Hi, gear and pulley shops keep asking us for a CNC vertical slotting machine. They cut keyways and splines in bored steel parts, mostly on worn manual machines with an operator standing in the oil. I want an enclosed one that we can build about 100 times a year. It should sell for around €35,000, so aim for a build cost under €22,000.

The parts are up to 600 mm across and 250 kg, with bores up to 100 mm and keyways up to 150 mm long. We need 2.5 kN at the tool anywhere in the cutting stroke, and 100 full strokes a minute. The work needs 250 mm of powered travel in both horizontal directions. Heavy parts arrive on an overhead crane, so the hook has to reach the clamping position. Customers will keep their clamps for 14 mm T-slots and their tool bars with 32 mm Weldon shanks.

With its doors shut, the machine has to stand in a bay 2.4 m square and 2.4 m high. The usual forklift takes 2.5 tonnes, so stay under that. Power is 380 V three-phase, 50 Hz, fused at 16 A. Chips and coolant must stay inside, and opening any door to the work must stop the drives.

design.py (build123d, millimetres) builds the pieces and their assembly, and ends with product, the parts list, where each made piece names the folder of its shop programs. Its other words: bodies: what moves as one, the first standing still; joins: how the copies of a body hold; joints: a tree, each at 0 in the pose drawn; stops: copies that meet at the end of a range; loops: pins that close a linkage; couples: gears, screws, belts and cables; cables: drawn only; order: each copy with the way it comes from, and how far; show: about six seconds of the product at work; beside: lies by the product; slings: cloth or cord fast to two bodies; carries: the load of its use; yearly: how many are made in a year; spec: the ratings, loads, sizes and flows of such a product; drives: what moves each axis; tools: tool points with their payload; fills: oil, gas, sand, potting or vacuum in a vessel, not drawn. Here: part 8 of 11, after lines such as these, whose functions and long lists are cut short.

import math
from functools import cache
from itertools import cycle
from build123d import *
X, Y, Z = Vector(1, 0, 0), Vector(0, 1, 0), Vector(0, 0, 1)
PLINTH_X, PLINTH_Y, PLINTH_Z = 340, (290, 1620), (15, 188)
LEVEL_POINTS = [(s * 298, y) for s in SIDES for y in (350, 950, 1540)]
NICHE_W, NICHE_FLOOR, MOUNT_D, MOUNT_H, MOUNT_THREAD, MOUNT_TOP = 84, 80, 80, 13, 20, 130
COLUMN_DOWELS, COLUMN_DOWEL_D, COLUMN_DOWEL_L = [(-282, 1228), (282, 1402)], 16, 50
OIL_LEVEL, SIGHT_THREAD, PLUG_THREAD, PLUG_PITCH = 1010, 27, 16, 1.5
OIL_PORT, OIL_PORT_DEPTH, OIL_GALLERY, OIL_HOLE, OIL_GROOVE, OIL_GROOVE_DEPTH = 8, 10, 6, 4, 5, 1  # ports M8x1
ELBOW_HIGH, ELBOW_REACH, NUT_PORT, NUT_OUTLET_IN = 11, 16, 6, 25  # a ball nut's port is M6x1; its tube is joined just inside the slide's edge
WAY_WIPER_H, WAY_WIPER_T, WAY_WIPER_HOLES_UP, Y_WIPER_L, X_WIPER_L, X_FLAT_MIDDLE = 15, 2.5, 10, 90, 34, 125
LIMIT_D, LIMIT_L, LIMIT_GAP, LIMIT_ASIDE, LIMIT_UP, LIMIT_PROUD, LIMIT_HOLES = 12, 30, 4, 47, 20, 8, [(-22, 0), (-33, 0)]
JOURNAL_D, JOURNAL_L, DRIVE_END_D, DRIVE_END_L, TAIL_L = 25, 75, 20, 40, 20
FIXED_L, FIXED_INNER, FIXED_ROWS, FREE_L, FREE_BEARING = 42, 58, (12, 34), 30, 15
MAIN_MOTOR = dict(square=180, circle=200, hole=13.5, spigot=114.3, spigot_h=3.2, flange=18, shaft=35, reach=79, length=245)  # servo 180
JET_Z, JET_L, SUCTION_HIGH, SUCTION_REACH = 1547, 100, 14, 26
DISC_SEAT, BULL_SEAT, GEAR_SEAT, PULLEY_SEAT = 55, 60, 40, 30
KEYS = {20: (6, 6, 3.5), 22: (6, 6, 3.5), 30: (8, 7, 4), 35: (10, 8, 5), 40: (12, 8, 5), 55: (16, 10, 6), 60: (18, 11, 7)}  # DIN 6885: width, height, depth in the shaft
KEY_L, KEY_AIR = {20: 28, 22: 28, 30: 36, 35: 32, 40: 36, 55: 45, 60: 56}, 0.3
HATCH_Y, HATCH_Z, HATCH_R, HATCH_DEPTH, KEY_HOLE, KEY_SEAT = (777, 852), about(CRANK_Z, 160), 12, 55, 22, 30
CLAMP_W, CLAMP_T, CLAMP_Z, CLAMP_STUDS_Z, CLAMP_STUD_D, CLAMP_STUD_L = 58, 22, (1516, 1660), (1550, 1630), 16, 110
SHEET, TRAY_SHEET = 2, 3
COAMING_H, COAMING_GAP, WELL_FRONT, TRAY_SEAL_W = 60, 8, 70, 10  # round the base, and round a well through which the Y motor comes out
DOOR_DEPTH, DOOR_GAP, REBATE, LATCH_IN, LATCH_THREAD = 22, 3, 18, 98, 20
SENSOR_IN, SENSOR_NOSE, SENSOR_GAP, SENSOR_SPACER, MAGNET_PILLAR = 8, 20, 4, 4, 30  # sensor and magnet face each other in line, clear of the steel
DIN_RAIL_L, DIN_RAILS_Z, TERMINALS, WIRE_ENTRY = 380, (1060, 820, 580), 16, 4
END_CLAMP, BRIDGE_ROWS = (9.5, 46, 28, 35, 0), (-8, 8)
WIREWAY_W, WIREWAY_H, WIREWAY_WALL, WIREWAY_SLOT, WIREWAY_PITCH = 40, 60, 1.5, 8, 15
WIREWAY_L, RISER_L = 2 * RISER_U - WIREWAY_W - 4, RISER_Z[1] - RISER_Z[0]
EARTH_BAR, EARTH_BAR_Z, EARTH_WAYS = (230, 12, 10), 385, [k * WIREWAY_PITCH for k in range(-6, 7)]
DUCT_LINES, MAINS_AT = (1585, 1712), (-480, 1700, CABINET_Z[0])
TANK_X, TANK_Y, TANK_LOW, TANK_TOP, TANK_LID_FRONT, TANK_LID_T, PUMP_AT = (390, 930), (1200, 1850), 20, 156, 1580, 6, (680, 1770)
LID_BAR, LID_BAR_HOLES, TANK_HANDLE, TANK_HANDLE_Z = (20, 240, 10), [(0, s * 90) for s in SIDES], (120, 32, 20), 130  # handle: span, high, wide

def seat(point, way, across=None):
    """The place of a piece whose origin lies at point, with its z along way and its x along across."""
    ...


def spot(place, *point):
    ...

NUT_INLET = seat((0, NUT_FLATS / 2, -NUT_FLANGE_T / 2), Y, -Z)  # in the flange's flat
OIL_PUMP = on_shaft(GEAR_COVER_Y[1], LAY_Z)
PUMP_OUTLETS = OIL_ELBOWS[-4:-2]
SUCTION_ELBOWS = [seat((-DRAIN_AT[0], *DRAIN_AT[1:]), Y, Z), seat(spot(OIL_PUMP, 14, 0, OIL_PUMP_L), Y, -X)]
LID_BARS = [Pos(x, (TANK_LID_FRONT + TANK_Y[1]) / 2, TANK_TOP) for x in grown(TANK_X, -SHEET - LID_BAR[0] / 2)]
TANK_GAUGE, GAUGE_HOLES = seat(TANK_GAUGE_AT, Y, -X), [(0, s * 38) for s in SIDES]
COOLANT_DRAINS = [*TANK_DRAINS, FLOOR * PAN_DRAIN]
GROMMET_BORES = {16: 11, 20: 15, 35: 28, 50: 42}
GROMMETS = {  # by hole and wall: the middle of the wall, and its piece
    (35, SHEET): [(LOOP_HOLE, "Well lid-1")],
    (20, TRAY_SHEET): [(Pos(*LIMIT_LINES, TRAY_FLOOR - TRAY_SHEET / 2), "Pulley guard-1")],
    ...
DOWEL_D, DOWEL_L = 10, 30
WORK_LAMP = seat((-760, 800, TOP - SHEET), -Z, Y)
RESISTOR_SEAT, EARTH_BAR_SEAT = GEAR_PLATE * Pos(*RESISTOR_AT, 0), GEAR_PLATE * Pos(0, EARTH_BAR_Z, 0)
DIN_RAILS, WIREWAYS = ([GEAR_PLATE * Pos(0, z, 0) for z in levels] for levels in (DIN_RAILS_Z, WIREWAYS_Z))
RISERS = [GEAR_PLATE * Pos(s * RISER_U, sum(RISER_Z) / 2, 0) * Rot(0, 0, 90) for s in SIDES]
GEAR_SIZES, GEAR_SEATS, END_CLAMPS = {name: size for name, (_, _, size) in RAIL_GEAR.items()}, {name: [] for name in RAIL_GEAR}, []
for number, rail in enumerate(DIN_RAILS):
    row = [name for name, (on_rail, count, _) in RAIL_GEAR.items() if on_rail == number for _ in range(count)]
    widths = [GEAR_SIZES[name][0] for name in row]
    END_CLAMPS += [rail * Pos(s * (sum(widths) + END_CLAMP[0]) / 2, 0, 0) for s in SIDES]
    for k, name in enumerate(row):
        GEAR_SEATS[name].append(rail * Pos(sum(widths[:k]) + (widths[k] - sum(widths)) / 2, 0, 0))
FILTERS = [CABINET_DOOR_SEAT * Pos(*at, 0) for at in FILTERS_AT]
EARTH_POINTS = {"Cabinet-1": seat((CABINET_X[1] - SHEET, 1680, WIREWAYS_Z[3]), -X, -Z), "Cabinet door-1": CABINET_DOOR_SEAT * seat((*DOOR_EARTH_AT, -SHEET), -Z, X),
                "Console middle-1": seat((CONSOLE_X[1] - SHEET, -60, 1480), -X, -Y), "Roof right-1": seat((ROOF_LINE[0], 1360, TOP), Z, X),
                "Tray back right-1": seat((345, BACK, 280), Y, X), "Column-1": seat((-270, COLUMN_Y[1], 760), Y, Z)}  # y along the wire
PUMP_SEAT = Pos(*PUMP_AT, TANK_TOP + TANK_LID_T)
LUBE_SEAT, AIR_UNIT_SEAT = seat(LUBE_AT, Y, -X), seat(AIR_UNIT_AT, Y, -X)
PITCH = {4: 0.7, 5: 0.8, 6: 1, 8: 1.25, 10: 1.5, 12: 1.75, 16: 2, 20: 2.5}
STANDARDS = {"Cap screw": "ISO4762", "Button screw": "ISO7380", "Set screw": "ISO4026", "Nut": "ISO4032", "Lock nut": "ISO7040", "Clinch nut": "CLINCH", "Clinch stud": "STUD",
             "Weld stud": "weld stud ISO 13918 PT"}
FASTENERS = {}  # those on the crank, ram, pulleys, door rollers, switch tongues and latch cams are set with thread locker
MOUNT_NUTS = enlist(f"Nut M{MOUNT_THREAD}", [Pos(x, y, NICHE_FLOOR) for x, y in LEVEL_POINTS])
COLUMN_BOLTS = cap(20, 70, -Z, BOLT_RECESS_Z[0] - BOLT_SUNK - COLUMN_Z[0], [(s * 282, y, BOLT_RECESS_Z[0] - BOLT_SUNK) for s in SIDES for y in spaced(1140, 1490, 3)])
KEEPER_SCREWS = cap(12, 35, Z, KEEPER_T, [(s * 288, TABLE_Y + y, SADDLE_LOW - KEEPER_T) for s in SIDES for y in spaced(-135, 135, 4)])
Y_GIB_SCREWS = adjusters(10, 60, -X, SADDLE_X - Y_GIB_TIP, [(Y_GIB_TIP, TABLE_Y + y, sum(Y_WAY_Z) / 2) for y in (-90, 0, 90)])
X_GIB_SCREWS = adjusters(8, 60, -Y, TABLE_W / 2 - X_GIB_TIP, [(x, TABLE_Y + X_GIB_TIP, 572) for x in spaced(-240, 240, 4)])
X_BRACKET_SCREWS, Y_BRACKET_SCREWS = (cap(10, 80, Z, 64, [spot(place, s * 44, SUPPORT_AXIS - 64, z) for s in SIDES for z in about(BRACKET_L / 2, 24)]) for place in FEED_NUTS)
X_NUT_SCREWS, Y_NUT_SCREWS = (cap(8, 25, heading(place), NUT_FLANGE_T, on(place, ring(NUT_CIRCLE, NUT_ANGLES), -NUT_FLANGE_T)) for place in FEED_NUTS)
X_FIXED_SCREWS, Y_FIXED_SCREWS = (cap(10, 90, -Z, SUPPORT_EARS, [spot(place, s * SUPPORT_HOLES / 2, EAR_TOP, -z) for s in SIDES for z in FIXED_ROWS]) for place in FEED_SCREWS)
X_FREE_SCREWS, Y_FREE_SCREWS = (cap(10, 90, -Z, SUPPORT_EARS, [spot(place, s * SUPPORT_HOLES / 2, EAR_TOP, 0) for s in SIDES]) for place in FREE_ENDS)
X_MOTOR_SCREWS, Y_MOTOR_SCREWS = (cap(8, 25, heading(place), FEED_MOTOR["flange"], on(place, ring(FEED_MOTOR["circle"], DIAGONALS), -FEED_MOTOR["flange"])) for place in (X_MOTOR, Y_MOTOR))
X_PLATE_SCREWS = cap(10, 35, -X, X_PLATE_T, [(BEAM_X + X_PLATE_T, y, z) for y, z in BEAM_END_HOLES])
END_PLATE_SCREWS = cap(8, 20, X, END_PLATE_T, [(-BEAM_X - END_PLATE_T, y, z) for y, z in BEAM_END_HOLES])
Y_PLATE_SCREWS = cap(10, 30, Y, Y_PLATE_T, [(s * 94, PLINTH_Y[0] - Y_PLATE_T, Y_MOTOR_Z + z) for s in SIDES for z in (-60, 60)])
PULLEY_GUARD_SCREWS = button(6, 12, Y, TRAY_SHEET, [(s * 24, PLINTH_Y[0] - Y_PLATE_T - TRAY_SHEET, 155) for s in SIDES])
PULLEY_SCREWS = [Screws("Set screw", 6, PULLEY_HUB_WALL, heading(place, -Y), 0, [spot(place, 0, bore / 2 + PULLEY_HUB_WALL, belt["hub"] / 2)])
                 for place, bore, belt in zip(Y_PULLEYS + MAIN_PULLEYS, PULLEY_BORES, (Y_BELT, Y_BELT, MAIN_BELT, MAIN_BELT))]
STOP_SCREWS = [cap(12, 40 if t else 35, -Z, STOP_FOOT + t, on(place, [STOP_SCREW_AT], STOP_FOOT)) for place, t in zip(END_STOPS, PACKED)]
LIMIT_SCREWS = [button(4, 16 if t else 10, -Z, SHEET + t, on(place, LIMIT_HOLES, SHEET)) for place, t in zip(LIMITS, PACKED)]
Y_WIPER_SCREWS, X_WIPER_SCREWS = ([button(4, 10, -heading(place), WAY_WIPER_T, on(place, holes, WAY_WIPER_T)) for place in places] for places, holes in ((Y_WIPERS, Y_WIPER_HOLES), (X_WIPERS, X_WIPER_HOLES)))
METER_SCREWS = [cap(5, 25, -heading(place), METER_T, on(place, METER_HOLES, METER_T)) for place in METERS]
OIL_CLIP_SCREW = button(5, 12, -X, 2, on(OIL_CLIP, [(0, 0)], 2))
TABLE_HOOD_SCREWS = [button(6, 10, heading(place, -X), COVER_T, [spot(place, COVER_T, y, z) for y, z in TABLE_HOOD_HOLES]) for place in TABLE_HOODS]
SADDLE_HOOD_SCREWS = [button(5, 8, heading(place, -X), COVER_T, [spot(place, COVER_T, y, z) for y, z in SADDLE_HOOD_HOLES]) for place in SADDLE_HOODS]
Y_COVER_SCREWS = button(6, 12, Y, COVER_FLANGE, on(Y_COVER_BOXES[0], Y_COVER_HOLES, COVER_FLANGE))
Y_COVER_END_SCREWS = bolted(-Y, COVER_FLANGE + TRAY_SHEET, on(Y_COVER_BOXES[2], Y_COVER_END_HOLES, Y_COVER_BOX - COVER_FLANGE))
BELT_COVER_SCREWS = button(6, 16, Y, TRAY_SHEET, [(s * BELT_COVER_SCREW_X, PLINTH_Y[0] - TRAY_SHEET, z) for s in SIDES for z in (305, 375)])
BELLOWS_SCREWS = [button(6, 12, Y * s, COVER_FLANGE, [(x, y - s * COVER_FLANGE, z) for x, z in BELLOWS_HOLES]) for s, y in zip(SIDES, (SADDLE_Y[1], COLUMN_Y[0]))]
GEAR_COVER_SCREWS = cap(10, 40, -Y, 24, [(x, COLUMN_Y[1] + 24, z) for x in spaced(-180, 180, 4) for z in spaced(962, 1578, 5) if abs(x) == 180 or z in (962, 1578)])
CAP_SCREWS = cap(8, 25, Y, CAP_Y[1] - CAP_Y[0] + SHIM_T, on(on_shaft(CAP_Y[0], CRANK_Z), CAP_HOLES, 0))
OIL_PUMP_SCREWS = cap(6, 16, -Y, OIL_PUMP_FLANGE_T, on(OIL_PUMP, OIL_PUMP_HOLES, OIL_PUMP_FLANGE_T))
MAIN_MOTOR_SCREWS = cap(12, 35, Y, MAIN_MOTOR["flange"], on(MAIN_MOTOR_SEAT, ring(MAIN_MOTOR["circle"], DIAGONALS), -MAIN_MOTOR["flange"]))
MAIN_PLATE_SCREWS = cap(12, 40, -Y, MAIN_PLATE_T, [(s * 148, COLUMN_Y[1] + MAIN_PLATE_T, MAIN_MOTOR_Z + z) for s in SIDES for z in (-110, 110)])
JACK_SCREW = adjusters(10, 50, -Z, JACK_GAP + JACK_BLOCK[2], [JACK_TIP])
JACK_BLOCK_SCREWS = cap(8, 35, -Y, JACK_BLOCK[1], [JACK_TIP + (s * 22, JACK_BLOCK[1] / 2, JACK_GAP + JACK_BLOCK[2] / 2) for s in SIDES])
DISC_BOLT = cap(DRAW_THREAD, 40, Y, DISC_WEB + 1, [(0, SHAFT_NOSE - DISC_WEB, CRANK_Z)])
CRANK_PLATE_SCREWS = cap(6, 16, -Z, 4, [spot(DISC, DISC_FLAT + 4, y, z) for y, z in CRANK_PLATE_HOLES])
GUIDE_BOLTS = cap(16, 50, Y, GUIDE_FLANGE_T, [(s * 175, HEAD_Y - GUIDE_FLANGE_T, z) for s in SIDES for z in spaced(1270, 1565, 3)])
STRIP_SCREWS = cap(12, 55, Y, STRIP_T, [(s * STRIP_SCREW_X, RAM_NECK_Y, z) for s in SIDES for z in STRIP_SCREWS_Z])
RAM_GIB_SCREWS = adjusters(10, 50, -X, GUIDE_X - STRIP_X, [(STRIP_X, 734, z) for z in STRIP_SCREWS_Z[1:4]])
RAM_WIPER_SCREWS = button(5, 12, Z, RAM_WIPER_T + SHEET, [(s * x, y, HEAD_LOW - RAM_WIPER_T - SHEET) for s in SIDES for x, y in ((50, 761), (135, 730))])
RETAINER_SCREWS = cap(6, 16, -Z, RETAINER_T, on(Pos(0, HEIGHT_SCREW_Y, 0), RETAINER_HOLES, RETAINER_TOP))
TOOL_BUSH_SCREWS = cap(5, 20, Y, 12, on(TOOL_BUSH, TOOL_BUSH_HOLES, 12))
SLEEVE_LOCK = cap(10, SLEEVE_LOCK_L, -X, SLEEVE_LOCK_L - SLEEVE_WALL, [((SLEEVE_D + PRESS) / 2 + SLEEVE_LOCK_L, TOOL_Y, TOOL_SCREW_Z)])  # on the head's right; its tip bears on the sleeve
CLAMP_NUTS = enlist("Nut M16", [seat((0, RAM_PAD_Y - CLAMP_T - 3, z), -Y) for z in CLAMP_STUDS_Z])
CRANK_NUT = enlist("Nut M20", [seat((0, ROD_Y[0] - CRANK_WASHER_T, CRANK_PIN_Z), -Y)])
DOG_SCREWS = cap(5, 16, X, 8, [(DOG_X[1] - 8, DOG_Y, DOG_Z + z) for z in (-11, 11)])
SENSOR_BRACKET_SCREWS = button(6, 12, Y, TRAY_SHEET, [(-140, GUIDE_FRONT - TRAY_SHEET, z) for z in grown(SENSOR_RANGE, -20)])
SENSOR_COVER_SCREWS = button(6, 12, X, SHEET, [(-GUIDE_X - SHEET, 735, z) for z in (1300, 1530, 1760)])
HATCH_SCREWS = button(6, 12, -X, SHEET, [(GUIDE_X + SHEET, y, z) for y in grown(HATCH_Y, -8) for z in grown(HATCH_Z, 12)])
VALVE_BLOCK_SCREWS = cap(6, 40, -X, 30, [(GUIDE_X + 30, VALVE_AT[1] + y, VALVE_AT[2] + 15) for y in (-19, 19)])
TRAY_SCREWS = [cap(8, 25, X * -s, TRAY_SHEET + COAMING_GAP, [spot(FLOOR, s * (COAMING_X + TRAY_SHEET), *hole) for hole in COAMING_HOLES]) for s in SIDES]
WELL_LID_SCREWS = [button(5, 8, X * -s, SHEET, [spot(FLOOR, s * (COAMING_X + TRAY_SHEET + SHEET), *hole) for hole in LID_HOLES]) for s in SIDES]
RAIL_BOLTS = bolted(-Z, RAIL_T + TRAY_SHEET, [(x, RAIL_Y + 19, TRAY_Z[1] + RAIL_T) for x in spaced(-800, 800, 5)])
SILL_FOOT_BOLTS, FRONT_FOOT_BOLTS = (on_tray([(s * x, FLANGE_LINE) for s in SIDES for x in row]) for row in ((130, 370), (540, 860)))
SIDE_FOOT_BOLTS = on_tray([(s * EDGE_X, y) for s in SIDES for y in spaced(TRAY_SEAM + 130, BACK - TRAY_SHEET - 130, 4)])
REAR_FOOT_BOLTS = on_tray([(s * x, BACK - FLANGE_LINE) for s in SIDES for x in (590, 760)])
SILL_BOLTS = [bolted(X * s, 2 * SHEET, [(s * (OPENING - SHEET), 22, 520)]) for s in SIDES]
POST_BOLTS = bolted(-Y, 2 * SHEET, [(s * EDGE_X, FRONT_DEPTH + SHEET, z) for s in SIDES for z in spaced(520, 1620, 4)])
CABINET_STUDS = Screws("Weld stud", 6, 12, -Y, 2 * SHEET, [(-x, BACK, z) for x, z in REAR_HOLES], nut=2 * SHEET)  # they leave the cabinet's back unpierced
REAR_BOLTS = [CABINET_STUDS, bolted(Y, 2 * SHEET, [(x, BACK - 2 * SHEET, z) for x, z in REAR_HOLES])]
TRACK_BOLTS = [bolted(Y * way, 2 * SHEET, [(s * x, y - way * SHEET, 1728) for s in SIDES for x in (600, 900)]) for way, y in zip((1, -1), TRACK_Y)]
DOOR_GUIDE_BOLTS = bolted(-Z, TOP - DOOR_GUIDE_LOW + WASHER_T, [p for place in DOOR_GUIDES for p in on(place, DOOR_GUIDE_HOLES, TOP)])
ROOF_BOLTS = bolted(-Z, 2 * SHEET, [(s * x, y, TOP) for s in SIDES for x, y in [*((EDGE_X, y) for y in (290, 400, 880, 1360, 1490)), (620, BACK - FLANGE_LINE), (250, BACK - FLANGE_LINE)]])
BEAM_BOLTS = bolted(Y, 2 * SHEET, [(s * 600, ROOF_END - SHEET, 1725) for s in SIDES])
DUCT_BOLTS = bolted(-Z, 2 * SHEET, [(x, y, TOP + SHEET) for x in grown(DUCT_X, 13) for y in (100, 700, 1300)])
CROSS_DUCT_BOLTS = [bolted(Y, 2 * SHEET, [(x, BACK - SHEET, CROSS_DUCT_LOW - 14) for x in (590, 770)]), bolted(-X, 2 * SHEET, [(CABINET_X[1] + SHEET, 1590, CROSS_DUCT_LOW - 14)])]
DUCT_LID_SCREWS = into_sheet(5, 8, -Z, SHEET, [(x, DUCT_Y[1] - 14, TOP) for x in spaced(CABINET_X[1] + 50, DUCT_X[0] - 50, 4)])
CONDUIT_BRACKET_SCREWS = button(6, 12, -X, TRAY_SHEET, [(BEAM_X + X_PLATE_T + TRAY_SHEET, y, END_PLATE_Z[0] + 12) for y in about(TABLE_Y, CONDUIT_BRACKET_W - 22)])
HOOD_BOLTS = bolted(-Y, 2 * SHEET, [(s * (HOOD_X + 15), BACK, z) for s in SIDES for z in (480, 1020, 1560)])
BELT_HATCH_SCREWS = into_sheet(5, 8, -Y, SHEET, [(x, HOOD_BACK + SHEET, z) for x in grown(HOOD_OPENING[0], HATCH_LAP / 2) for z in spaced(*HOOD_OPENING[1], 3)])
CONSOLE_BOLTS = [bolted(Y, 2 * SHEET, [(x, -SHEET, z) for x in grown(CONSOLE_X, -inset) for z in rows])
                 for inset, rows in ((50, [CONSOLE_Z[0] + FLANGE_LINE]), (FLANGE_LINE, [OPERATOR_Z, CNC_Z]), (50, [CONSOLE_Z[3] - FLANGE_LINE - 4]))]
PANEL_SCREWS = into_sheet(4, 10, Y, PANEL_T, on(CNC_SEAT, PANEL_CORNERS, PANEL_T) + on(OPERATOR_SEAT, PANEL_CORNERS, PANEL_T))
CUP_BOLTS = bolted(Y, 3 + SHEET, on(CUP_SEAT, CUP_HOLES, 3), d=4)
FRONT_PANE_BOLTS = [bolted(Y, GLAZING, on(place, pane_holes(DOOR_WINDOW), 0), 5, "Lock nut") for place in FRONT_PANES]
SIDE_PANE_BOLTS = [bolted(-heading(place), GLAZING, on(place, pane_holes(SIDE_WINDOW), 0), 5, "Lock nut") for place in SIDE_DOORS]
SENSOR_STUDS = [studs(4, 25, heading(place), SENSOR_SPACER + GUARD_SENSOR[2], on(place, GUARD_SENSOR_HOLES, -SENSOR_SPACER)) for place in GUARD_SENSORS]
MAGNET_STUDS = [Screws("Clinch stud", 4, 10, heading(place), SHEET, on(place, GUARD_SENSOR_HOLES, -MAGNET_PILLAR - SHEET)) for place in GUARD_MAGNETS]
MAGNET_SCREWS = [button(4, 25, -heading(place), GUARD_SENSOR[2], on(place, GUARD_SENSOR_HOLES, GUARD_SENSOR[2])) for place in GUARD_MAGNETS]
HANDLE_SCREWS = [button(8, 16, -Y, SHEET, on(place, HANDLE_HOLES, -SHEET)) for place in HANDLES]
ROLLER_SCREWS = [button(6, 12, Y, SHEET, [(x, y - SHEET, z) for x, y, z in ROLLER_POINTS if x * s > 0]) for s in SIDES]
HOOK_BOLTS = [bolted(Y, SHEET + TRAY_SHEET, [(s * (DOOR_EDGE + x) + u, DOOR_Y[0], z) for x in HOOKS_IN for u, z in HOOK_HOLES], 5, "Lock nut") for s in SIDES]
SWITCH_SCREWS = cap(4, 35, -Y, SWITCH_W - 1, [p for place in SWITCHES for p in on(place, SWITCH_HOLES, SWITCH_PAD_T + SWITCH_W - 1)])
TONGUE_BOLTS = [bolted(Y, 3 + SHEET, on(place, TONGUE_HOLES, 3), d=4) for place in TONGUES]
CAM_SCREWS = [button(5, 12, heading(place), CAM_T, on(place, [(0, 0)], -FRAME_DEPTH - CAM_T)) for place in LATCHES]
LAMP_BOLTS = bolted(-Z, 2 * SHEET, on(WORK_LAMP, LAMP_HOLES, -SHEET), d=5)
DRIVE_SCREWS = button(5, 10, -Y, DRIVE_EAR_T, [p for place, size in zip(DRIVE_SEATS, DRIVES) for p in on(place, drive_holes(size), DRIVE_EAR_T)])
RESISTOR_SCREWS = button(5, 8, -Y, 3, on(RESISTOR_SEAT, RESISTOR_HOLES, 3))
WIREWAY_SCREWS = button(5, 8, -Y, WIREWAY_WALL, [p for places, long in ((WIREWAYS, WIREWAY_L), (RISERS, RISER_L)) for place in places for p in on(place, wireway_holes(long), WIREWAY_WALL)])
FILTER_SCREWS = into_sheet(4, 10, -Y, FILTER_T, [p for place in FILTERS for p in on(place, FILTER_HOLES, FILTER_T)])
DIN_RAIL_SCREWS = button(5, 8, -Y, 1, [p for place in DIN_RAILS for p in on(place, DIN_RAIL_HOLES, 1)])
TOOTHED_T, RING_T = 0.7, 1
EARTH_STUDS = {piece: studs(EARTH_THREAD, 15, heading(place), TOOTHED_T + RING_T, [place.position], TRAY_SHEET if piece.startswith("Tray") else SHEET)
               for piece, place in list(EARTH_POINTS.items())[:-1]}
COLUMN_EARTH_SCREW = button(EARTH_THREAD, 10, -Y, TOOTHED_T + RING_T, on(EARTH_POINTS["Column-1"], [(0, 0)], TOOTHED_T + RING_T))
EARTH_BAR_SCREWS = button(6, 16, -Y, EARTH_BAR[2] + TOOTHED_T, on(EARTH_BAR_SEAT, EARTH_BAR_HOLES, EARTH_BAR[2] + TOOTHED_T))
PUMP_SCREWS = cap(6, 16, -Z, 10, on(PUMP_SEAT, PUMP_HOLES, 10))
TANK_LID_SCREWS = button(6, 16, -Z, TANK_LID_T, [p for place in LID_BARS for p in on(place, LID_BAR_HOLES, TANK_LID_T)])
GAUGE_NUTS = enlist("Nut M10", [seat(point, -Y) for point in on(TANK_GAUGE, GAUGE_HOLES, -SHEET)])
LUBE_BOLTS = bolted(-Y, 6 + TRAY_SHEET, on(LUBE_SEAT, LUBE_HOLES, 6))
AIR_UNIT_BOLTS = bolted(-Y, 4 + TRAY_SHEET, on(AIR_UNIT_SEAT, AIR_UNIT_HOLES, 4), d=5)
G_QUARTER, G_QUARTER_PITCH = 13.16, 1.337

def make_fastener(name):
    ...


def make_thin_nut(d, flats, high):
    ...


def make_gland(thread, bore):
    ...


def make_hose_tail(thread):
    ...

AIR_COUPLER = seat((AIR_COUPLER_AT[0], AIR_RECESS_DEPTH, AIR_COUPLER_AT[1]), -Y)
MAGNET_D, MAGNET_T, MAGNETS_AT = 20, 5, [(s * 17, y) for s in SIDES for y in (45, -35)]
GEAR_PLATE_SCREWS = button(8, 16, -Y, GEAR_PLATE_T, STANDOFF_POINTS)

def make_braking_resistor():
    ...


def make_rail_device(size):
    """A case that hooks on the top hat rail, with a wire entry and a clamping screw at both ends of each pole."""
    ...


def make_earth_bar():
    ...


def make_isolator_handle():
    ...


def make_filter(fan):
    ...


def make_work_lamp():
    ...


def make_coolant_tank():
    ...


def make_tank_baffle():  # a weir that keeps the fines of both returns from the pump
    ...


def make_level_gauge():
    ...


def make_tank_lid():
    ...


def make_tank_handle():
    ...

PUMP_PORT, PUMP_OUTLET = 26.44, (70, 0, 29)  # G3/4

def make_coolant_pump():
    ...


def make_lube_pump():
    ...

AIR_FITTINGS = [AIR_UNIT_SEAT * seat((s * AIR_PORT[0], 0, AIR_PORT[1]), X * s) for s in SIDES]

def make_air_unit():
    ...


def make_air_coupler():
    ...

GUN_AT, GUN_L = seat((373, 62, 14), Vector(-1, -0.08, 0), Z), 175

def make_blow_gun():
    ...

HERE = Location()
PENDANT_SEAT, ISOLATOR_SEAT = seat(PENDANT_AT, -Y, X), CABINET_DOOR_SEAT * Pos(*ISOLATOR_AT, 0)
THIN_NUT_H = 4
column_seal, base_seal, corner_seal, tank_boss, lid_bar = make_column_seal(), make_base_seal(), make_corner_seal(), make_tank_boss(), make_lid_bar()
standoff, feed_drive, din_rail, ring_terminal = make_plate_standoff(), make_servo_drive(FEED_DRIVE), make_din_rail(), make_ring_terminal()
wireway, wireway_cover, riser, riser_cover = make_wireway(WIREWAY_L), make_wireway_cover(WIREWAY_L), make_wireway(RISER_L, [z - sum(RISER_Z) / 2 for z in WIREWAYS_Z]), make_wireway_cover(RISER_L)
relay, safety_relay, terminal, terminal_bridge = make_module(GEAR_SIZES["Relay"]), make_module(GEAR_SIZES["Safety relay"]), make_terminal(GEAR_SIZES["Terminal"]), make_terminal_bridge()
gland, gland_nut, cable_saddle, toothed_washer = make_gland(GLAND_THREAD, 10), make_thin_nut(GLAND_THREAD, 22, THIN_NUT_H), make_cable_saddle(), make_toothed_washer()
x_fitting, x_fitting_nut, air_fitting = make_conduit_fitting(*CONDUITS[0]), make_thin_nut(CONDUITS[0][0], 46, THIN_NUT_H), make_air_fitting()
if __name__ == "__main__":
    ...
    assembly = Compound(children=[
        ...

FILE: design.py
        GEAR_SEATS["Plus block"][0] * make_rail_device(GEAR_SIZES["Plus block"]),  # Plus block-1
        GEAR_SEATS["Minus block"][0] * make_rail_device(GEAR_SIZES["Minus block"]),  # Minus block-1
        *[place * safety_relay for place in GEAR_SEATS["Safety relay"]],  # Safety relay
        *[place * relay for place in GEAR_SEATS["Relay"]],  # Relay
        *[place * make_rail_device(GEAR_SIZES["Mains terminal"]) for place in GEAR_SEATS["Mains terminal"]],  # Mains terminal
        *[place * terminal for place in GEAR_SEATS["Terminal"]],  # Terminal
        *[GEAR_SEATS["Terminal"][0] * Pos(0, y, 0) * terminal_bridge for y in BRIDGE_ROWS],  # Terminal bridge
        *[place * make_rail_device(END_CLAMP) for place in END_CLAMPS],  # End clamp
        RESISTOR_SEAT * make_braking_resistor(),  # Braking resistor-1
        *[place * wireway for place in WIREWAYS],  # Wireway
        *[place * wireway_cover for place in WIREWAYS],  # Wireway cover
        *[place * riser for place in RISERS],  # Riser
        *[place * riser_cover for place in RISERS],  # Riser cover
        EARTH_BAR_SEAT * make_earth_bar(),  # Earth bar-1
        *[place * Pos(0, 0, TOOTHED_T) * ring_terminal for place in EARTH_POINTS.values()],  # Earth terminal
        *[place * toothed_washer for place in (*EARTH_POINTS.values(), *(seat(p, -Y) for p in EARTH_BAR_SCREWS.points))],  # Toothed washer
        seat(MAINS_AT, -Z) * make_gland(LATCH_THREAD, 13),  # Mains gland-1
        ISOLATOR_SEAT * make_isolator_handle(),  # Isolator handle-1
        FILTERS[0] * make_filter(fan=True),  # Filter fan-1
        FILTERS[1] * make_filter(fan=False),  # Outlet filter-1
        WORK_LAMP * make_work_lamp(),  # Work lamp-1
        HERE * make_coolant_tank(),  # Coolant tank-1
        HERE * make_tank_lid(),  # Tank lid-1
        HERE * make_tank_baffle(),  # Tank baffle-1
        *[place * tank_boss for place in COOLANT_DRAINS],  # Tank boss
        *[place * lid_bar for place in LID_BARS],  # Lid bar
        seat((sum(TANK_X) / 2, TANK_Y[1], TANK_HANDLE_Z), Y) * make_tank_handle(),  # Tank handle-1
        TANK_GAUGE * make_level_gauge(),  # Level gauge-1
        PUMP_SEAT * make_coolant_pump(),  # Coolant pump-1
        PUMP_SEAT * seat(PUMP_OUTLET, X) * make_hose_tail(PUMP_PORT),  # Pump hose tail-1
        LUBE_SEAT * make_lube_pump(),  # Lubrication pump-1
        AIR_UNIT_SEAT * make_air_unit(),  # Air unit-1
        *[place * air_fitting for place in AIR_FITTINGS],  # Air fitting
        AIR_COUPLER * make_air_coupler(),  # Air coupler-1
        AIR_COUPLER * Pos(0, 0, -SHEET - THIN_NUT_H) * make_thin_nut(G_QUARTER, 17, THIN_NUT_H),  # Coupler nut-1
        GUN_AT * make_blow_gun(),  # Blow gun-1

        *[place * make_fastener("Button screw M4x10") for place in FASTENERS["Button screw M4x10"]],  # Button screw M4x10
        *[place * make_fastener("Button screw M4x16") for place in FASTENERS["Button screw M4x16"]],  # Button screw M4x16
        *[place * make_fastener("Button screw M4x25") for place in FASTENERS["Button screw M4x25"]],  # Button screw M4x25
        *[place * make_fastener("Button screw M5x8") for place in FASTENERS["Button screw M5x8"]],  # Button screw M5x8
        *[place * make_fastener("Button screw M5x10") for place in FASTENERS["Button screw M5x10"]],  # Button screw M5x10
        *[place * make_fastener("Button screw M5x12") for place in FASTENERS["Button screw M5x12"]],  # Button screw M5x12
        *[place * make_fastener("Button screw M5x16") for place in FASTENERS["Button screw M5x16"]],  # Button screw M5x16
        *[place * make_fastener("Button screw M5x20") for place in FASTENERS["Button screw M5x20"]],  # Button screw M5x20
        *[place * make_fastener("Button screw M6x10") for place in FASTENERS["Button screw M6x10"]],  # Button screw M6x10
        *[place * make_fastener("Button screw M6x12") for place in FASTENERS["Button screw M6x12"]],  # Button screw M6x12
        *[place * make_fastener("Button screw M6x16") for place in FASTENERS["Button screw M6x16"]],  # Button screw M6x16
        *[place * make_fastener("Button screw M6x40") for place in FASTENERS["Button screw M6x40"]],  # Button screw M6x40
        *[place * make_fastener("Button screw M8x16") for place in FASTENERS["Button screw M8x16"]],  # Button screw M8x16
        *[place * make_fastener("Cap screw M4x35") for place in FASTENERS["Cap screw M4x35"]],  # Cap screw M4x35
        *[place * make_fastener("Cap screw M5x16") for place in FASTENERS["Cap screw M5x16"]],  # Cap screw M5x16
        *[place * make_fastener("Cap screw M5x20") for place in FASTENERS["Cap screw M5x20"]],  # Cap screw M5x20
        *[place * make_fastener("Cap screw M5x25") for place in FASTENERS["Cap screw M5x25"]],  # Cap screw M5x25
        *[place * make_fastener("Cap screw M6x16") for place in FASTENERS["Cap screw M6x16"]],  # Cap screw M6x16
        *[place * make_fastener("Cap screw M6x40") for place in FASTENERS["Cap screw M6x40"]],  # Cap screw M6x40
        *[place * make_fastener("Cap screw M8x20") for place in FASTENERS["Cap screw M8x20"]],  # Cap screw M8x20
        *[place * make_fastener("Cap screw M8x25") for place in FASTENERS["Cap screw M8x25"]],  # Cap screw M8x25
        *[place * make_fastener("Cap screw M8x35") for place in FASTENERS["Cap screw M8x35"]],  # Cap screw M8x35
        *[place * make_fastener("Cap screw M10x30") for place in FASTENERS["Cap screw M10x30"]],  # Cap screw M10x30
        *[place * make_fastener("Cap screw M10x35") for place in FASTENERS["Cap screw M10x35"]],  # Cap screw M10x35
        *[place * make_fastener("Cap screw M10x40") for place in FASTENERS["Cap screw M10x40"]],  # Cap screw M10x40
        *[place * make_fastener("Cap screw M10x50") for place in FASTENERS["Cap screw M10x50"]],  # Cap screw M10x50
        *[place * make_fastener("Cap screw M10x80") for place in FASTENERS["Cap screw M10x80"]],  # Cap screw M10x80
        *[place * make_fastener("Cap screw M10x90") for place in FASTENERS["Cap screw M10x90"]],  # Cap screw M10x90
        *[place * make_fastener("Cap screw M12x35") for place in FASTENERS["Cap screw M12x35"]],  # Cap screw M12x35
        *[place * make_fastener("Cap screw M12x40") for place in FASTENERS["Cap screw M12x40"]],  # Cap screw M12x40
        *[place * make_fastener("Cap screw M12x55") for place in FASTENERS["Cap screw M12x55"]],  # Cap screw M12x55
        *[place * make_fastener("Cap screw M16x40") for place in FASTENERS["Cap screw M16x40"]],  # Cap screw M16x40
        *[place * make_fastener("Cap screw M16x50") for place in FASTENERS["Cap screw M16x50"]],  # Cap screw M16x50
        *[place * make_fastener("Cap screw M20x70") for place in FASTENERS["Cap screw M20x70"]],  # Cap screw M20x70
        *[place * make_fastener("Nut M4") for place in FASTENERS["Nut M4"]],  # Nut M4
        *[place * make_fastener("Nut M5") for place in FASTENERS["Nut M5"]],  # Nut M5
        *[place * make_fastener("Nut M6") for place in FASTENERS["Nut M6"]],  # Nut M6
        *[place * make_fastener("Nut M8") for place in FASTENERS["Nut M8"]],  # Nut M8
        *[place * make_fastener("Nut M10") for place in FASTENERS["Nut M10"]],  # Nut M10
        *[place * make_fastener("Nut M16") for place in FASTENERS["Nut M16"]],  # Nut M16
        *[place * make_fastener("Nut M20") for place in FASTENERS["Nut M20"]],  # Nut M20
        *[place * make_fastener("Lock nut M5") for place in FASTENERS["Lock nut M5"]],  # Lock nut M5
        *[place * make_fastener("Clinch nut M4") for place in FASTENERS["Clinch nut M4"]],  # Clinch nut M4
        *[place * make_fastener("Clinch nut M5") for place in FASTENERS["Clinch nut M5"]],  # Clinch nut M5
        *[place * make_fastener("Set screw M6x10") for place in FASTENERS["Set screw M6x10"]],  # Set screw M6x10
        *[place * make_fastener("Set screw M8x60") for place in FASTENERS["Set screw M8x60"]],  # Set screw M8x60
        *[place * make_fastener("Set screw M10x50") for place in FASTENERS["Set screw M10x50"]],  # Set screw M10x50
        *[place * make_fastener("Set screw M10x60") for place in FASTENERS["Set screw M10x60"]],  # Set screw M10x60
        *[place * make_fastener("Weld stud M6x12") for place in FASTENERS["Weld stud M6x12"]],  # Weld stud M6x12
        *[place * make_fastener("Clinch stud M4x10") for place in FASTENERS["Clinch stud M4x10"]],  # Clinch stud M4x10
        *[place * make_fastener("Clinch stud M4x25") for place in FASTENERS["Clinch stud M4x25"]],  # Clinch stud M4x25
        *[place * make_fastener("Clinch stud M6x15") for place in FASTENERS["Clinch stud M6x15"]],  # Clinch stud M6x15
    ])

# ---------------------------------------------------------------- parts list
LIGHT, DARK, CAST, HEAD_GREY = "#c9c9cb paint", "#3f4050 paint", "#2c2d31 paint", "#55565e paint"
STEEL, BLACKENED, ZINC, STAINLESS, BLACK = "steel", "blackened steel", "zinc steel", "stainless steel", "black plastic"
GEAR_GREY = "light grey plastic"
MALE, FEMALE = True, False


def made(material, finish, *names):
    return {name: {"folder": name.lower().replace(" ", "_"), "material": material, "finish": finish} for name in names}


def bought(what, *parts):
    """A bought unit and its parts, each as (name, material, finish, grams)."""
    return {name: {"bought": what, "material": material, "finish": finish, "grams": grams} for name, material, finish, grams in parts}


def thread(male, d, pitch, start, end):
    start, end = ([0, 0, p] if isinstance(p, (int, float)) else list(p) for p in (start, end))
    return {"male": male, "d": d, "pitch": pitch, "from": start, "to": end}


PIECES = {
    **made("cast iron GJL-300", CAST, "Base", "Saddle", "Column", "Gearbox cover"),
    **made("cast iron GJL-300", HEAD_GREY, "Guide housing", "Ram"),
    **made("steel C45", HEAD_GREY, "Tool head", "Clamp plate"),
    **made("cast iron GJL-300", STEEL, "Table", "X gib", "Y gib", "Keeper", "Guide strip"),
    **made("steel C45", STEEL, "Nut bracket", "Bearing cap", "Main spacer", "Gear spacer", "Crank disc", "Crank plate", "Crank washer", "Connecting rod", "Ram block",
           "Screw retainer", "Stroke screw", "Height screw", "Tool screw bush", "Ram dog"),
    **made("steel C45", BLACKENED, "Head screw", "Stop block"),
    **made("alloy steel 42CrMo4", STEEL, "Main shaft", "Bull gear", "Layshaft", "Lay gear", "Input shaft", "Input pinion", "Crank block", "Crank pin", "Ram pin", "Tool sleeve"),
    **made("bronze CuSn12", "bronze", "Rod bush"),
    **made("mild steel S235", CAST, "X motor plate", "Saddle end plate", "Y motor plate", "Main motor plate", "Y belt cover", "Pulley guard", "Valve block", "Jack block"),
    **made("mild steel S235", DARK, "Tray floor", "Tray front", "Tray side", "Tray back left", "Tray back right", "Leg", "Leg plate", "Lashing lug", "Tank leg", "Tank boss", "Tank lid", "Lid bar", "Tank handle",
           "Coaming left", "Coaming right", "Well lid", "Drain pan", "Hose stub", "Front leg", "Door shoe"),
    **made("mild steel S235", ZINC, "Door rail", "Door stop", "Sensor bracket", "Limit bracket", "Conduit bracket", "Mounting plate", "Ram wiper plate", "Door hook", "Stop packer"),
    **made("mild steel S235", LIGHT, "Switch pad", "Plate standoff", "Cabinet leg"),
    **made("steel DC01", LIGHT, "Front housing left", "Front housing right", "Front top left", "Front top right", "Sill", "Side wall left", "Side wall right", "Rear wall left", "Rear wall right", "Rear wall middle",
           "Rear beam", "Roof left", "Roof right", "Door track left", "Door track right", "Roof duct", "Duct nose", "Cross duct", "Duct end", "Duct lid", "Belt hood", "Belt hatch", "Cable saddle",
           "Side door frame", "Console bottom", "Console bottom cheek", "Console pocket", "Pocket shelf", "Console top", "Console top cheek", "Cabinet", "Cabinet face", "Cabinet door", "Cabinet door frame"),
    **made("steel DC01", DARK, "Air recess", "Door left", "Door right", "Door cheek", "Side door", "Front pane frame", "Side pane frame", "Console middle", "Coolant tank", "Tank baffle"),
    **made("steel DC01", "#8e8f96 paint", "Sensor cover", "Crank hatch"),
    **made("steel DC01", HEAD_GREY, "Table hood", "Saddle hood"),
    **made("stainless steel 304", STAINLESS, "Sill cap", "Bearing shim", "Chip basket"),
    **made("PC", "clear", "Front pane", "Side pane"),
    **made("UHMW-PE", "white plastic", "Door guide"),
    **made("rubber NBR", "black rubber", "Door wiper", "Hood wiper", "Ram wiper", "Tray seal", "Column seal", "Base seal", "Corner seal", "Ledge seal", "Front pane gasket", "Side pane gasket"),

    **made("felt", "#d8d4c0 felt", "Rod wick"),
    **bought("grease nipple M8x1, DIN 71412 A, straight", ("Oil nipple", "steel", ZINC, 4.4)),
    **bought("ball screw 32 x 5 with flanged nut, ends machined", ("Ball screw", "steel", STEEL, 4400), ("Ball nut", "steel", STEEL, 827)),
    **bought("fixed screw support BK25", ("Fixed support", "steel", BLACKENED, 1994), ("Fixed bearing", "steel", STEEL, 227)),
    **bought("floating screw support BF25", ("Free support", "steel", BLACKENED, 1335), ("Free bearing", "steel", STEEL, 71)),
    **bought("precision lock nut M25x1.5", ("Bearing lock nut", "steel", BLACKENED, 60)),
    **bought("bellows coupling 55 x 69, 30 N m, clamp hubs 22 and 20", ("Coupling", "aluminium", "aluminium", 345)),
    **bought("AC servo motor 130 flange, 6 N m, 1500 rpm, 380 V 900 W, absolute encoder", ("Feed motor case", "aluminium", "black paint", 5829), ("Feed motor shaft", "steel", STEEL, 690)),
    **bought("AC servo motor 180 flange, 23.5 N m, 1500 rpm, 380 V 3700 W, with brake 24 V", ("Main motor case", "aluminium", "black paint", 18000), ("Main motor shaft", "steel", STEEL, 2700)),
    **bought("timing pulley 5M, 36 teeth, 25 wide, bore 20", ("Y screw pulley", "steel", BLACKENED, 560)),
    **bought("timing pulley 5M, 36 teeth, 25 wide, bore 22", ("Y motor pulley", "steel", BLACKENED, 550)),
    **bought("timing belt 500-5M-25", ("Y belt", "rubber", "black rubber", 50)),
    **bought("timing pulley 8M, 50 teeth, 30 wide, bore 30", ("Input pulley", "steel", BLACKENED, 3200)),
    **bought("timing pulley 8M, 28 teeth, 30 wide, bore 35", ("Main motor pulley", "steel", BLACKENED, 880)),
    **bought("timing belt 1120-8M-30", ("Main belt", "rubber", "black rubber", 190)),
    **bought("telescopic way cover 550 wide, three boxes", *[(f"Y cover {box}", "steel", BLACKENED, 1750) for box in ("outer", "middle", "inner")]),
    **bought("bellows way cover 570 x 75, 11 folds", ("Bellows", "rubber coated fabric", "black rubber", 1000)),
    **bought("taper roller bearing 30212", ("Front bearing cup", "steel", STEEL, 290), ("Front bearing cone", "steel", STEEL, 590)),
    **bought("taper roller bearing 30210", ("Rear bearing cup", "steel", STEEL, 180), ("Rear bearing cone", "steel", STEEL, 360)),

    **bought("shaft-driven reversing gerotor oil pump, 1 cm3 a turn, with relief valve and flange O-ring", ("Gear oil pump", "cast iron", "grey paint", 750), ("Gear oil pump rotor", "steel", STEEL, 75)),
    **bought("compression elbow G1/4 for 8 mm tube", ("Suction elbow", "brass", "brass", 55)),
    **bought(f"oil nozzle tube M8x1, {OIL_GALLERY} x {JET_L}", ("Oil jet", "brass", "brass", 17)),
    **bought("shaft seal 60 x 80 x 8, NBR", ("Main shaft seal", "rubber NBR", "black rubber", 32)),
    **bought("shaft seal 35 x 52 x 7, NBR", ("Input shaft seal", "rubber NBR", "black rubber", 15)),
    **bought("O-ring 565 x 3, NBR", ("Cover seal", "rubber NBR", "black rubber", 16)),
    **bought(f"push-in hole plug {KEY_HOLE}", ("Hole plug", "LDPE", BLACK, 3)),
    **bought("eye bolt DIN 580 M20", ("Eye bolt", "steel", ZINC, 450)),
    **bought("screw plug M16x1.5 with sealing ring", ("Oil plug", "steel", ZINC, 35)),
    **bought("oil sight glass M27x1.5", ("Sight glass", "aluminium", "aluminium", 40)),
    **bought("filler breather plug M16x1.5", ("Breather", "brass", "brass", 60)),
    **bought("level gauge, 76 mm centres, M10", ("Level gauge", "aluminium", "aluminium", 160)),
    **bought("volumetric oil distributor, 3 outlets of 0.1 cm3, 15 bar", ("Oil distributor", "aluminium", "aluminium", 130)),
    **bought("compression elbow M8x1 for 4 mm tube", ("Oil elbow", "brass", "brass", 16)),
    **bought("compression elbow M6x1 for 4 mm tube", ("Flange elbow", "brass", "brass", 15)),
    **bought("rubber-lined P-clip 6, M5", ("Hose clip", "steel", ZINC, 5)),
    **bought(f"way wiper strip {WAY_WIPER_H} high, {Y_WIPER_L} long", ("Y way wiper", "rubber NBR on a steel back", "black rubber", 13)),
    **bought(f"way wiper strip {WAY_WIPER_H} high, {X_WIPER_L} long", ("X way wiper", "rubber NBR on a steel back", "black rubber", 5)),
    **bought("inductive proximity switch M12x1, 8 mm, break contact, 24 V", ("Limit switch", "brass", "chrome", 22)),
    **bought("sensor lock nut M12x1", ("Limit nut", "brass", "chrome", 4)),
    **bought("square head set screw DIN 479 M16x60", ("Tool screw", "steel", BLACKENED, 118)),
    **bought("inductive proximity switch M12x1, 24 V", ("Proximity switch", "brass", "chrome", 30)),
    **bought("ball valve G1/4, male and female", ("Coolant valve", "brass", "brass", 65), ("Valve lever", "brass", "#2c9a58 plastic", 10)),
    **bought("hose tail G1/4 x 10", ("Valve hose tail", "brass", "brass", 25)),
    **bought("hose tail G3/4 x 10", ("Pump hose tail", "brass", "brass", 85)),
    **bought("jointed coolant hose G1/4 with round nozzle", ("Hose connector", "POM", "#f07818 plastic", 3), ("Jointed hose", "POM", "#1d3fa8 plastic", 55), ("Nozzle", "POM", "#f07818 plastic", 5)),
    **bought("levelling foot 80, M20, 15 kN", ("Machine foot", "steel", BLACKENED, 700)),
    **bought("levelling foot 50, M12", ("Levelling foot", "steel", "#b5a582 paint", 300)),
    **bought("bar handle 600, posts at 500, M8", ("Door handle", "aluminium", "aluminium", 650)),
    **bought("self-adhesive grip strip 13 x 3.5", ("Handle grip", "PVC", "#f2582a plastic", 35)),
    **bought("grooved door roller 46 on a ball bearing, M6", ("Door roller", "steel", ZINC, 130)),
    **bought("safety door switch 31 x 96, 2 NC 1 NO", ("Door switch", "PA66", "#c0281e plastic", 110)),
    **bought("angled actuator tongue for a safety door switch", ("Switch tongue", "stainless steel", STAINLESS, 22)),
    **bought("coded magnetic safety sensor, 15 mm, 2 NC, 24 V", ("Guard sensor", "PA66", BLACK, 55)),
    **bought("coded magnet in a plastic case", ("Guard magnet", "PA66", BLACK, 60)),
    **bought("self-adhesive sealing strip 10 x 6, closed-cell NBR foam", ("Side door gasket", "foam", "black rubber", 28)),
    **bought("self-adhesive sealing strip 10 x 6, closed-cell EPDM foam", ("Cabinet door gasket", "foam", "black rubber", 35)),
    **bought("rubber buffer 15 x 15 M4, stud 10 mm", ("Door buffer", "rubber NBR", "black rubber", 6)),
    **bought("polyurethane buffer 20 x 10 M6, 90 Shore A, stud 10 mm", ("End buffer", "rubber PU", "#c8922a plastic", 9)),
    **bought("spacer sleeve 10 x 6.4 x 30", ("Guide sleeve", "steel", ZINC, 11)),
    **bought(f"spacer sleeve 25 x 8.4 x {COAMING_GAP}", ("Tray spacer", "steel", ZINC, 27)),
    **bought(f"nylon spacer 8 x 4.3 x {SENSOR_SPACER}", ("Sensor spacer", "PA66", "white plastic", 0.2)),
    **bought(f"brass hexagon pillar M4 x {MAGNET_PILLAR}, tapped through", ("Magnet pillar", "brass", "brass", 8)),
    **bought("self-adhesive sealing strip 20 x 3, closed-cell NBR foam", ("Door edge seal", "foam", "black rubber", 11)),
    **bought("weld-on lift-off hinge 12 x 60, left hand", ("Hinge pin", "steel", LIGHT, 41), ("Hinge socket", "steel", LIGHT, 28)),
    **bought("weld-on lift-off hinge 12 x 60, right hand", ("Right hinge pin", "steel", LIGHT, 41), ("Right hinge socket", "steel", LIGHT, 28)),
    **bought("lockable quarter-turn latch with flush handle and cam", ("Latch body", "zinc", "black paint", 70), ("Latch handle", "zinc", "black paint", 45), ("Latch cam", "steel", BLACKENED, 65)),
    **bought("lock nut M20x1.5", ("Thin nut", "brass", "chrome", 9)),
    **bought("lock nut M12x1", ("Sensor nut", "brass", "chrome", 4)),
    **bought("lock nut G1/4", ("Coupler nut", "brass", "brass", 4)),
    **bought("CNC control 400 x 200 with 8 inch screen, 24 V 40 W", ("CNC unit", "ABS", "#45454d plastic", 2550), ("CNC frame", "aluminium", "aluminium", 60),
             ("CNC keys", "silicone", "#c4c6cc plastic", 100), ("CNC screen", "glass", "#55575e plastic", 300)),
    **bought("machine operator panel 400 x 200, 24 V 10 W", ("Operator panel", "ABS", "#45454d plastic", 1150), ("Operator frame", "aluminium", "aluminium", 60),
             ("Operator keys", "silicone", "#8c8e96 plastic", 100)),
    **bought("emergency stop 22, latching, two break contacts", ("Emergency stop switch", "PC", "#f0c020 plastic", 35), ("Emergency stop button", "PC", "#e02820 plastic", 18)),
    **bought("push button 22, green, make contact", ("Cycle start button", "PC", "#18a890 plastic", 25)),
    **bought("push button 22, red, break contact", ("Feed hold button", "PC", "#e02820 plastic", 25)),
    **bought("oblong push button 16, green, make contact", ("Control on button", "PC", "#20b070 plastic", 10)),
    **bought("oblong push button 16, red, break contact", ("Control off button", "PC", "#b02828 plastic", 10)),
    **bought("key switch 16", ("Program key switch", "zinc", "chrome", 40)),
    **bought("coded rotary switch 16 with knob", ("Override knob", "ABS", BLACK, 30)),
    **bought("ring nut M22x1", ("Large button nut", "PA66", BLACK, 1)),
    **bought("ring nut M16x1", ("Small button nut", "PA66", BLACK, 0.5)),
    **bought("LED signal tower 24 V 5 W, three colours in one lens, stem M20x1.5", ("Signal tower foot", "aluminium", "chrome", 320), ("Signal tower lens", "PC", "#e6e6ee plastic", 160)),
    **bought("hand wheel pendant 5 V, 100 pulses", ("Pendant", "ABS", BLACK, 230), ("Pendant plate", "aluminium", "#dcdcde paint", 10), ("Pendant wheel", "aluminium", "aluminium", 70),
             ("Pendant selector", "ABS", BLACK, 5)),
    **bought("holder cup for a hand wheel pendant", ("Pendant cup", "ABS", BLACK, 45)),
    **bought("cable gland M20x1.5", ("Cord gland", "PA66", BLACK, 10)),
    **bought("brass cable gland M20x1.5", ("Mains gland", "brass", "chrome", 45)),
    **bought("cable gland M16x1.5 with a long thread, for cables of 4 to 10", ("Cable gland", "PA66", BLACK, 7)),
    **bought("gland lock nut M16x1.5", ("Gland nut", "PA66", BLACK, 1)),
    **bought("conduit gland M40x1.5 for braided metal conduit 38", ("X conduit gland", "brass", "chrome", 180)),
    **bought("gland lock nut M40x1.5", ("X conduit nut", "brass", "chrome", 20)),
    **bought("conduit gland M32x1.5 for corrugated conduit 28", ("Y conduit gland", "PA66", BLACK, 19)),
    **bought("gland lock nut M32x1.5", ("Y conduit nut", "brass", "chrome", 11)),
    **bought("top hat rail 35 x 7.5, 380 long", ("DIN rail", "steel", ZINC, 130)),
    **bought("circuit breaker 3-pole C16 400 V", ("Main breaker", "PA66", GEAR_GREY, 204)),
    **bought("contactor 3-pole 25 A, coil 24 V DC", ("Main contactor", "PA66", GEAR_GREY, 254)),
    **bought("motor protection circuit breaker 3-pole 0.4 A 400 V", ("Pump breaker", "PA66", GEAR_GREY, 230)),
    **bought("contactor 3-pole 9 A, coil 24 V DC", ("Pump contactor", "PA66", GEAR_GREY, 130)),
    **bought("circuit breaker 2-pole C4 400 V", ("Supply breaker", "PA66", GEAR_GREY, 136)),
    **bought("circuit breaker 1-pole C10 24 V DC", ("Control breaker", "PA66", GEAR_GREY, 68)),
    **bought("rail mains filter 3 x 400 V 16 A", ("Line filter", "PA66", "#8e8f96 plastic", 700)),
    **bought("rail power supply 400 V to 24 V 10 A 240 W", ("Power supply", "PA66", "#3a5a8c plastic", 900)),
    **bought("safety relay 24 V", ("Safety relay", "PA66", "#f0c020 plastic", 193)),
    **bought("PLC module 24 V 14 in 10 out", ("IO module", "PA66", "#55575e plastic", 410)),
    **bought("plug-in relay 24 V 8 A in a rail socket", ("Relay", "PA66", "#3a5a8c plastic", 60)),
    **bought("rail terminal 10 mm2 57 A", ("Mains terminal", "PA66", GEAR_GREY, 17)),
    **bought("distribution terminal block, 16 x 2.5 mm2, red", ("Plus block", "PA66", "#c0281e plastic", 40)),
    **bought("distribution terminal block, 16 x 2.5 mm2, blue", ("Minus block", "PA66", "#1d3fa8 plastic", 40)),
    **bought("three-level rail terminal 2.5 mm2 for signal, 24 V and 0 V", ("Terminal", "PA66", GEAR_GREY, 18)),
    **bought(f"plug-in terminal bridge, {TERMINALS} poles, insulated", ("Terminal bridge", "copper", "#c0281e plastic", 16)),
    **bought(f"slotted wiring duct {WIREWAY_W} x {WIREWAY_H}, {WIREWAY_L:g} long", ("Wireway", "PVC", "grey plastic", 130)),
    **bought(f"slotted wiring duct {WIREWAY_W} x {WIREWAY_H}, {RISER_L:g} long", ("Riser", "PVC", "grey plastic", 390)),
    **bought(f"snap-on cover for a wiring duct {WIREWAY_W}, {WIREWAY_L:g} long", ("Wireway cover", "PVC", "grey plastic", 45)),
    **bought(f"snap-on cover for a wiring duct {WIREWAY_W}, {RISER_L:g} long", ("Riser cover", "PVC", "grey plastic", 135)),
    **bought(f"earth terminal bar 12 x 10, {len(EARTH_WAYS)} ways", ("Earth bar", "brass", "brass", 222)),
    **bought("toothed lock washer DIN 6798 A 6.4", ("Toothed washer", "spring steel", ZINC, 0.4)),
    **bought("end clip for a 35 mm rail", ("End clamp", "PA66", GEAR_GREY, 9)),
    **bought("ring terminal M6, 6 mm2", ("Earth terminal", "copper", "tin", 3)),
    **bought("servo drive 380 V 3700 W with safe torque off", ("Main drive", "ABS", BLACK, 5200)),
    **bought("servo drive 380 V 1000 W with safe torque off", ("Feed drive", "ABS", BLACK, 1800)),
    **bought("braking resistor 50 ohm 300 W in an aluminium case", ("Braking resistor", "aluminium", "aluminium", 750)),
    **bought("isolator switch 3 x 32 A with extension shaft 6", ("Isolator", "PA66", "grey plastic", 240)),
    **bought("door coupling handle for a shaft 6, lockable, M20x1.5", ("Isolator handle", "PA66", "#c0281e plastic", 60)),
    **bought("filter fan 150, 24 V 8 W", ("Filter fan", "ABS", "#c9c9cb plastic", 450)),
    **bought("outlet filter 150", ("Outlet filter", "ABS", "#c9c9cb plastic", 150)),
    **bought("LED machine lamp 24 V 20 W, IP67", ("Work lamp", "aluminium", "aluminium", 850)),
    **bought("immersion coolant pump 380 V 90 W, 25 l/min", ("Coolant pump", "cast iron", "grey paint", 3800)),
    **bought("automatic way oil pump 2 l with outlet tee, 15 bar, 24 V 20 W", ("Lubrication pump", "ABS", "#d8d4c0 plastic", 2600)),
    **bought("air filter and regulator G1/4 with gauge", ("Air unit", "aluminium", "aluminium", 420)),
    **bought("push-in fitting G1/4 for 8 mm tube", ("Air fitting", "brass", "chrome", 20)),
    **bought("bulkhead quick coupler G1/4 with plug", ("Air coupler", "brass", "chrome", 95)),
    **bought("air blow gun G1/4", ("Blow gun", "POM", BLACK, 130)),
    "Bearing outer ring": {"bought": "BEARING 6207"}, "Bearing inner ring": {"bought": "BEARING 6207"}, "Pendant magnet": {"bought": f"MAGNET {MAGNET_D}x{MAGNET_T}"},
    "Column dowel": {"bought": f"ISO2338 {COLUMN_DOWEL_D}x{COLUMN_DOWEL_L}"},
    **{f"Grommet {hole}x{wall}": {"bought": f"easy-fit rubber grommet for a {hole} mm hole, {hole} x {GROMMET_BORES[hole]}, {wall} mm panel", "material": "rubber NBR", "finish": "black rubber", "flexible": True} for hole, wall in GROMMETS},
    "Dowel": {"bought": f"ISO2338 {DOWEL_D}x{DOWEL_L}"}, "Clamp stud": {"bought": f"ROD M{CLAMP_STUD_D}x{CLAMP_STUD_L}"}, "Clamp washer": {"bought": f"ISO7089 M{CLAMP_STUD_D}"},
    "Guide washer": {"bought": f"ISO7089 M{DOOR_GUIDE_BOLTS.d}"},
}
for name, d in {"Feed key": DRIVE_END_D, "Bull gear key": BULL_SEAT, "Disc key": DISC_SEAT, "Gear key": GEAR_SEAT, "Input pulley key": PULLEY_SEAT, "Main motor key": MAIN_MOTOR["shaft"]}.items():
    PIECES[name] = {"bought": f"parallel key DIN 6885 A {KEYS[d][0]}x{KEYS[d][1]}x{KEY_L[d]}", "material": "steel", "finish": STEEL}
PIECES["Bellows"]["flexible"] = True
for name in FASTENERS:
    kind, size = name.rsplit(" ", 1)
    PIECES[name] = {"bought": f"{STANDARDS[kind]} {size}"}
PIECES["Weld stud M6x12"] |= {"material": "steel", "finish": ZINC, "grams": 2.5}
PIECES["Clinch stud M4x10"]["finish"] = PIECES["Clinch stud M4x25"]["finish"] = DARK

QUARTER = (G_QUARTER, G_QUARTER_PITCH)
THREADS = {
    "Machine foot": [thread(MALE, MOUNT_THREAD, PITCH[MOUNT_THREAD], MOUNT_H, MOUNT_TOP)],
    "Base": [thread(FEMALE, MOUNT_THREAD, PITCH[MOUNT_THREAD], (*point, PLINTH_Z[0]), (*point, NICHE_FLOOR)) for point in LEVEL_POINTS],
    "Ball screw": [thread(MALE, JOURNAL_D, 1.5, -JOURNAL_L, 2 - FIXED_INNER)], "Bearing lock nut": [thread(FEMALE, JOURNAL_D, 1.5, 0, 12)],
    "Eye bolt": [thread(MALE, 20, 2.5, -30, 0)], "Oil nipple": [thread(MALE, OIL_PORT, 1, -5.5, 0)], "Flange elbow": [thread(MALE, NUT_PORT, 1, -7, 0)],
    "Weld stud M6x12": [thread(MALE, CABINET_STUDS.d, PITCH[CABINET_STUDS.d], SHEET, CABINET_STUDS.length)],
    "Ball nut": [thread(FEMALE, NUT_PORT, 1, *[spot(NUT_INLET, 0, 0, -deep) for deep in (0, OIL_PORT_DEPTH)])],
    "Suction elbow": [thread(MALE, *QUARTER, -9, 0)], "Oil jet": [thread(MALE, OIL_PORT, 1, -7, 0)],
    "Gear oil pump": [thread(FEMALE, *size, *[spot(OIL_PUMP.inverse() * port, 0, 0, -deep) for deep in (0, OIL_PORT_DEPTH)])
                      for port, size in zip((*PUMP_OUTLETS, SUCTION_ELBOWS[1]), ((OIL_PORT, 1), (OIL_PORT, 1), QUARTER))],
    "Limit switch": [thread(MALE, LIMIT_D, 1, -LIMIT_L, 0)], "Limit nut": [thread(FEMALE, LIMIT_D, 1, 0, THIN_NUT_H)], "Oil elbow": [thread(MALE, OIL_PORT, 1, -7, 0)],
    "Breather": [thread(MALE, PLUG_THREAD, PLUG_PITCH, -12, 0)], "Level gauge": [thread(MALE, 10, PITCH[10], (*hole, -14), (*hole, 0)) for hole in GAUGE_HOLES],
    "Oil plug": [thread(MALE, PLUG_THREAD, PLUG_PITCH, -12, 0)], "Sight glass": [thread(MALE, SIGHT_THREAD, PLUG_PITCH, -12, 0)],
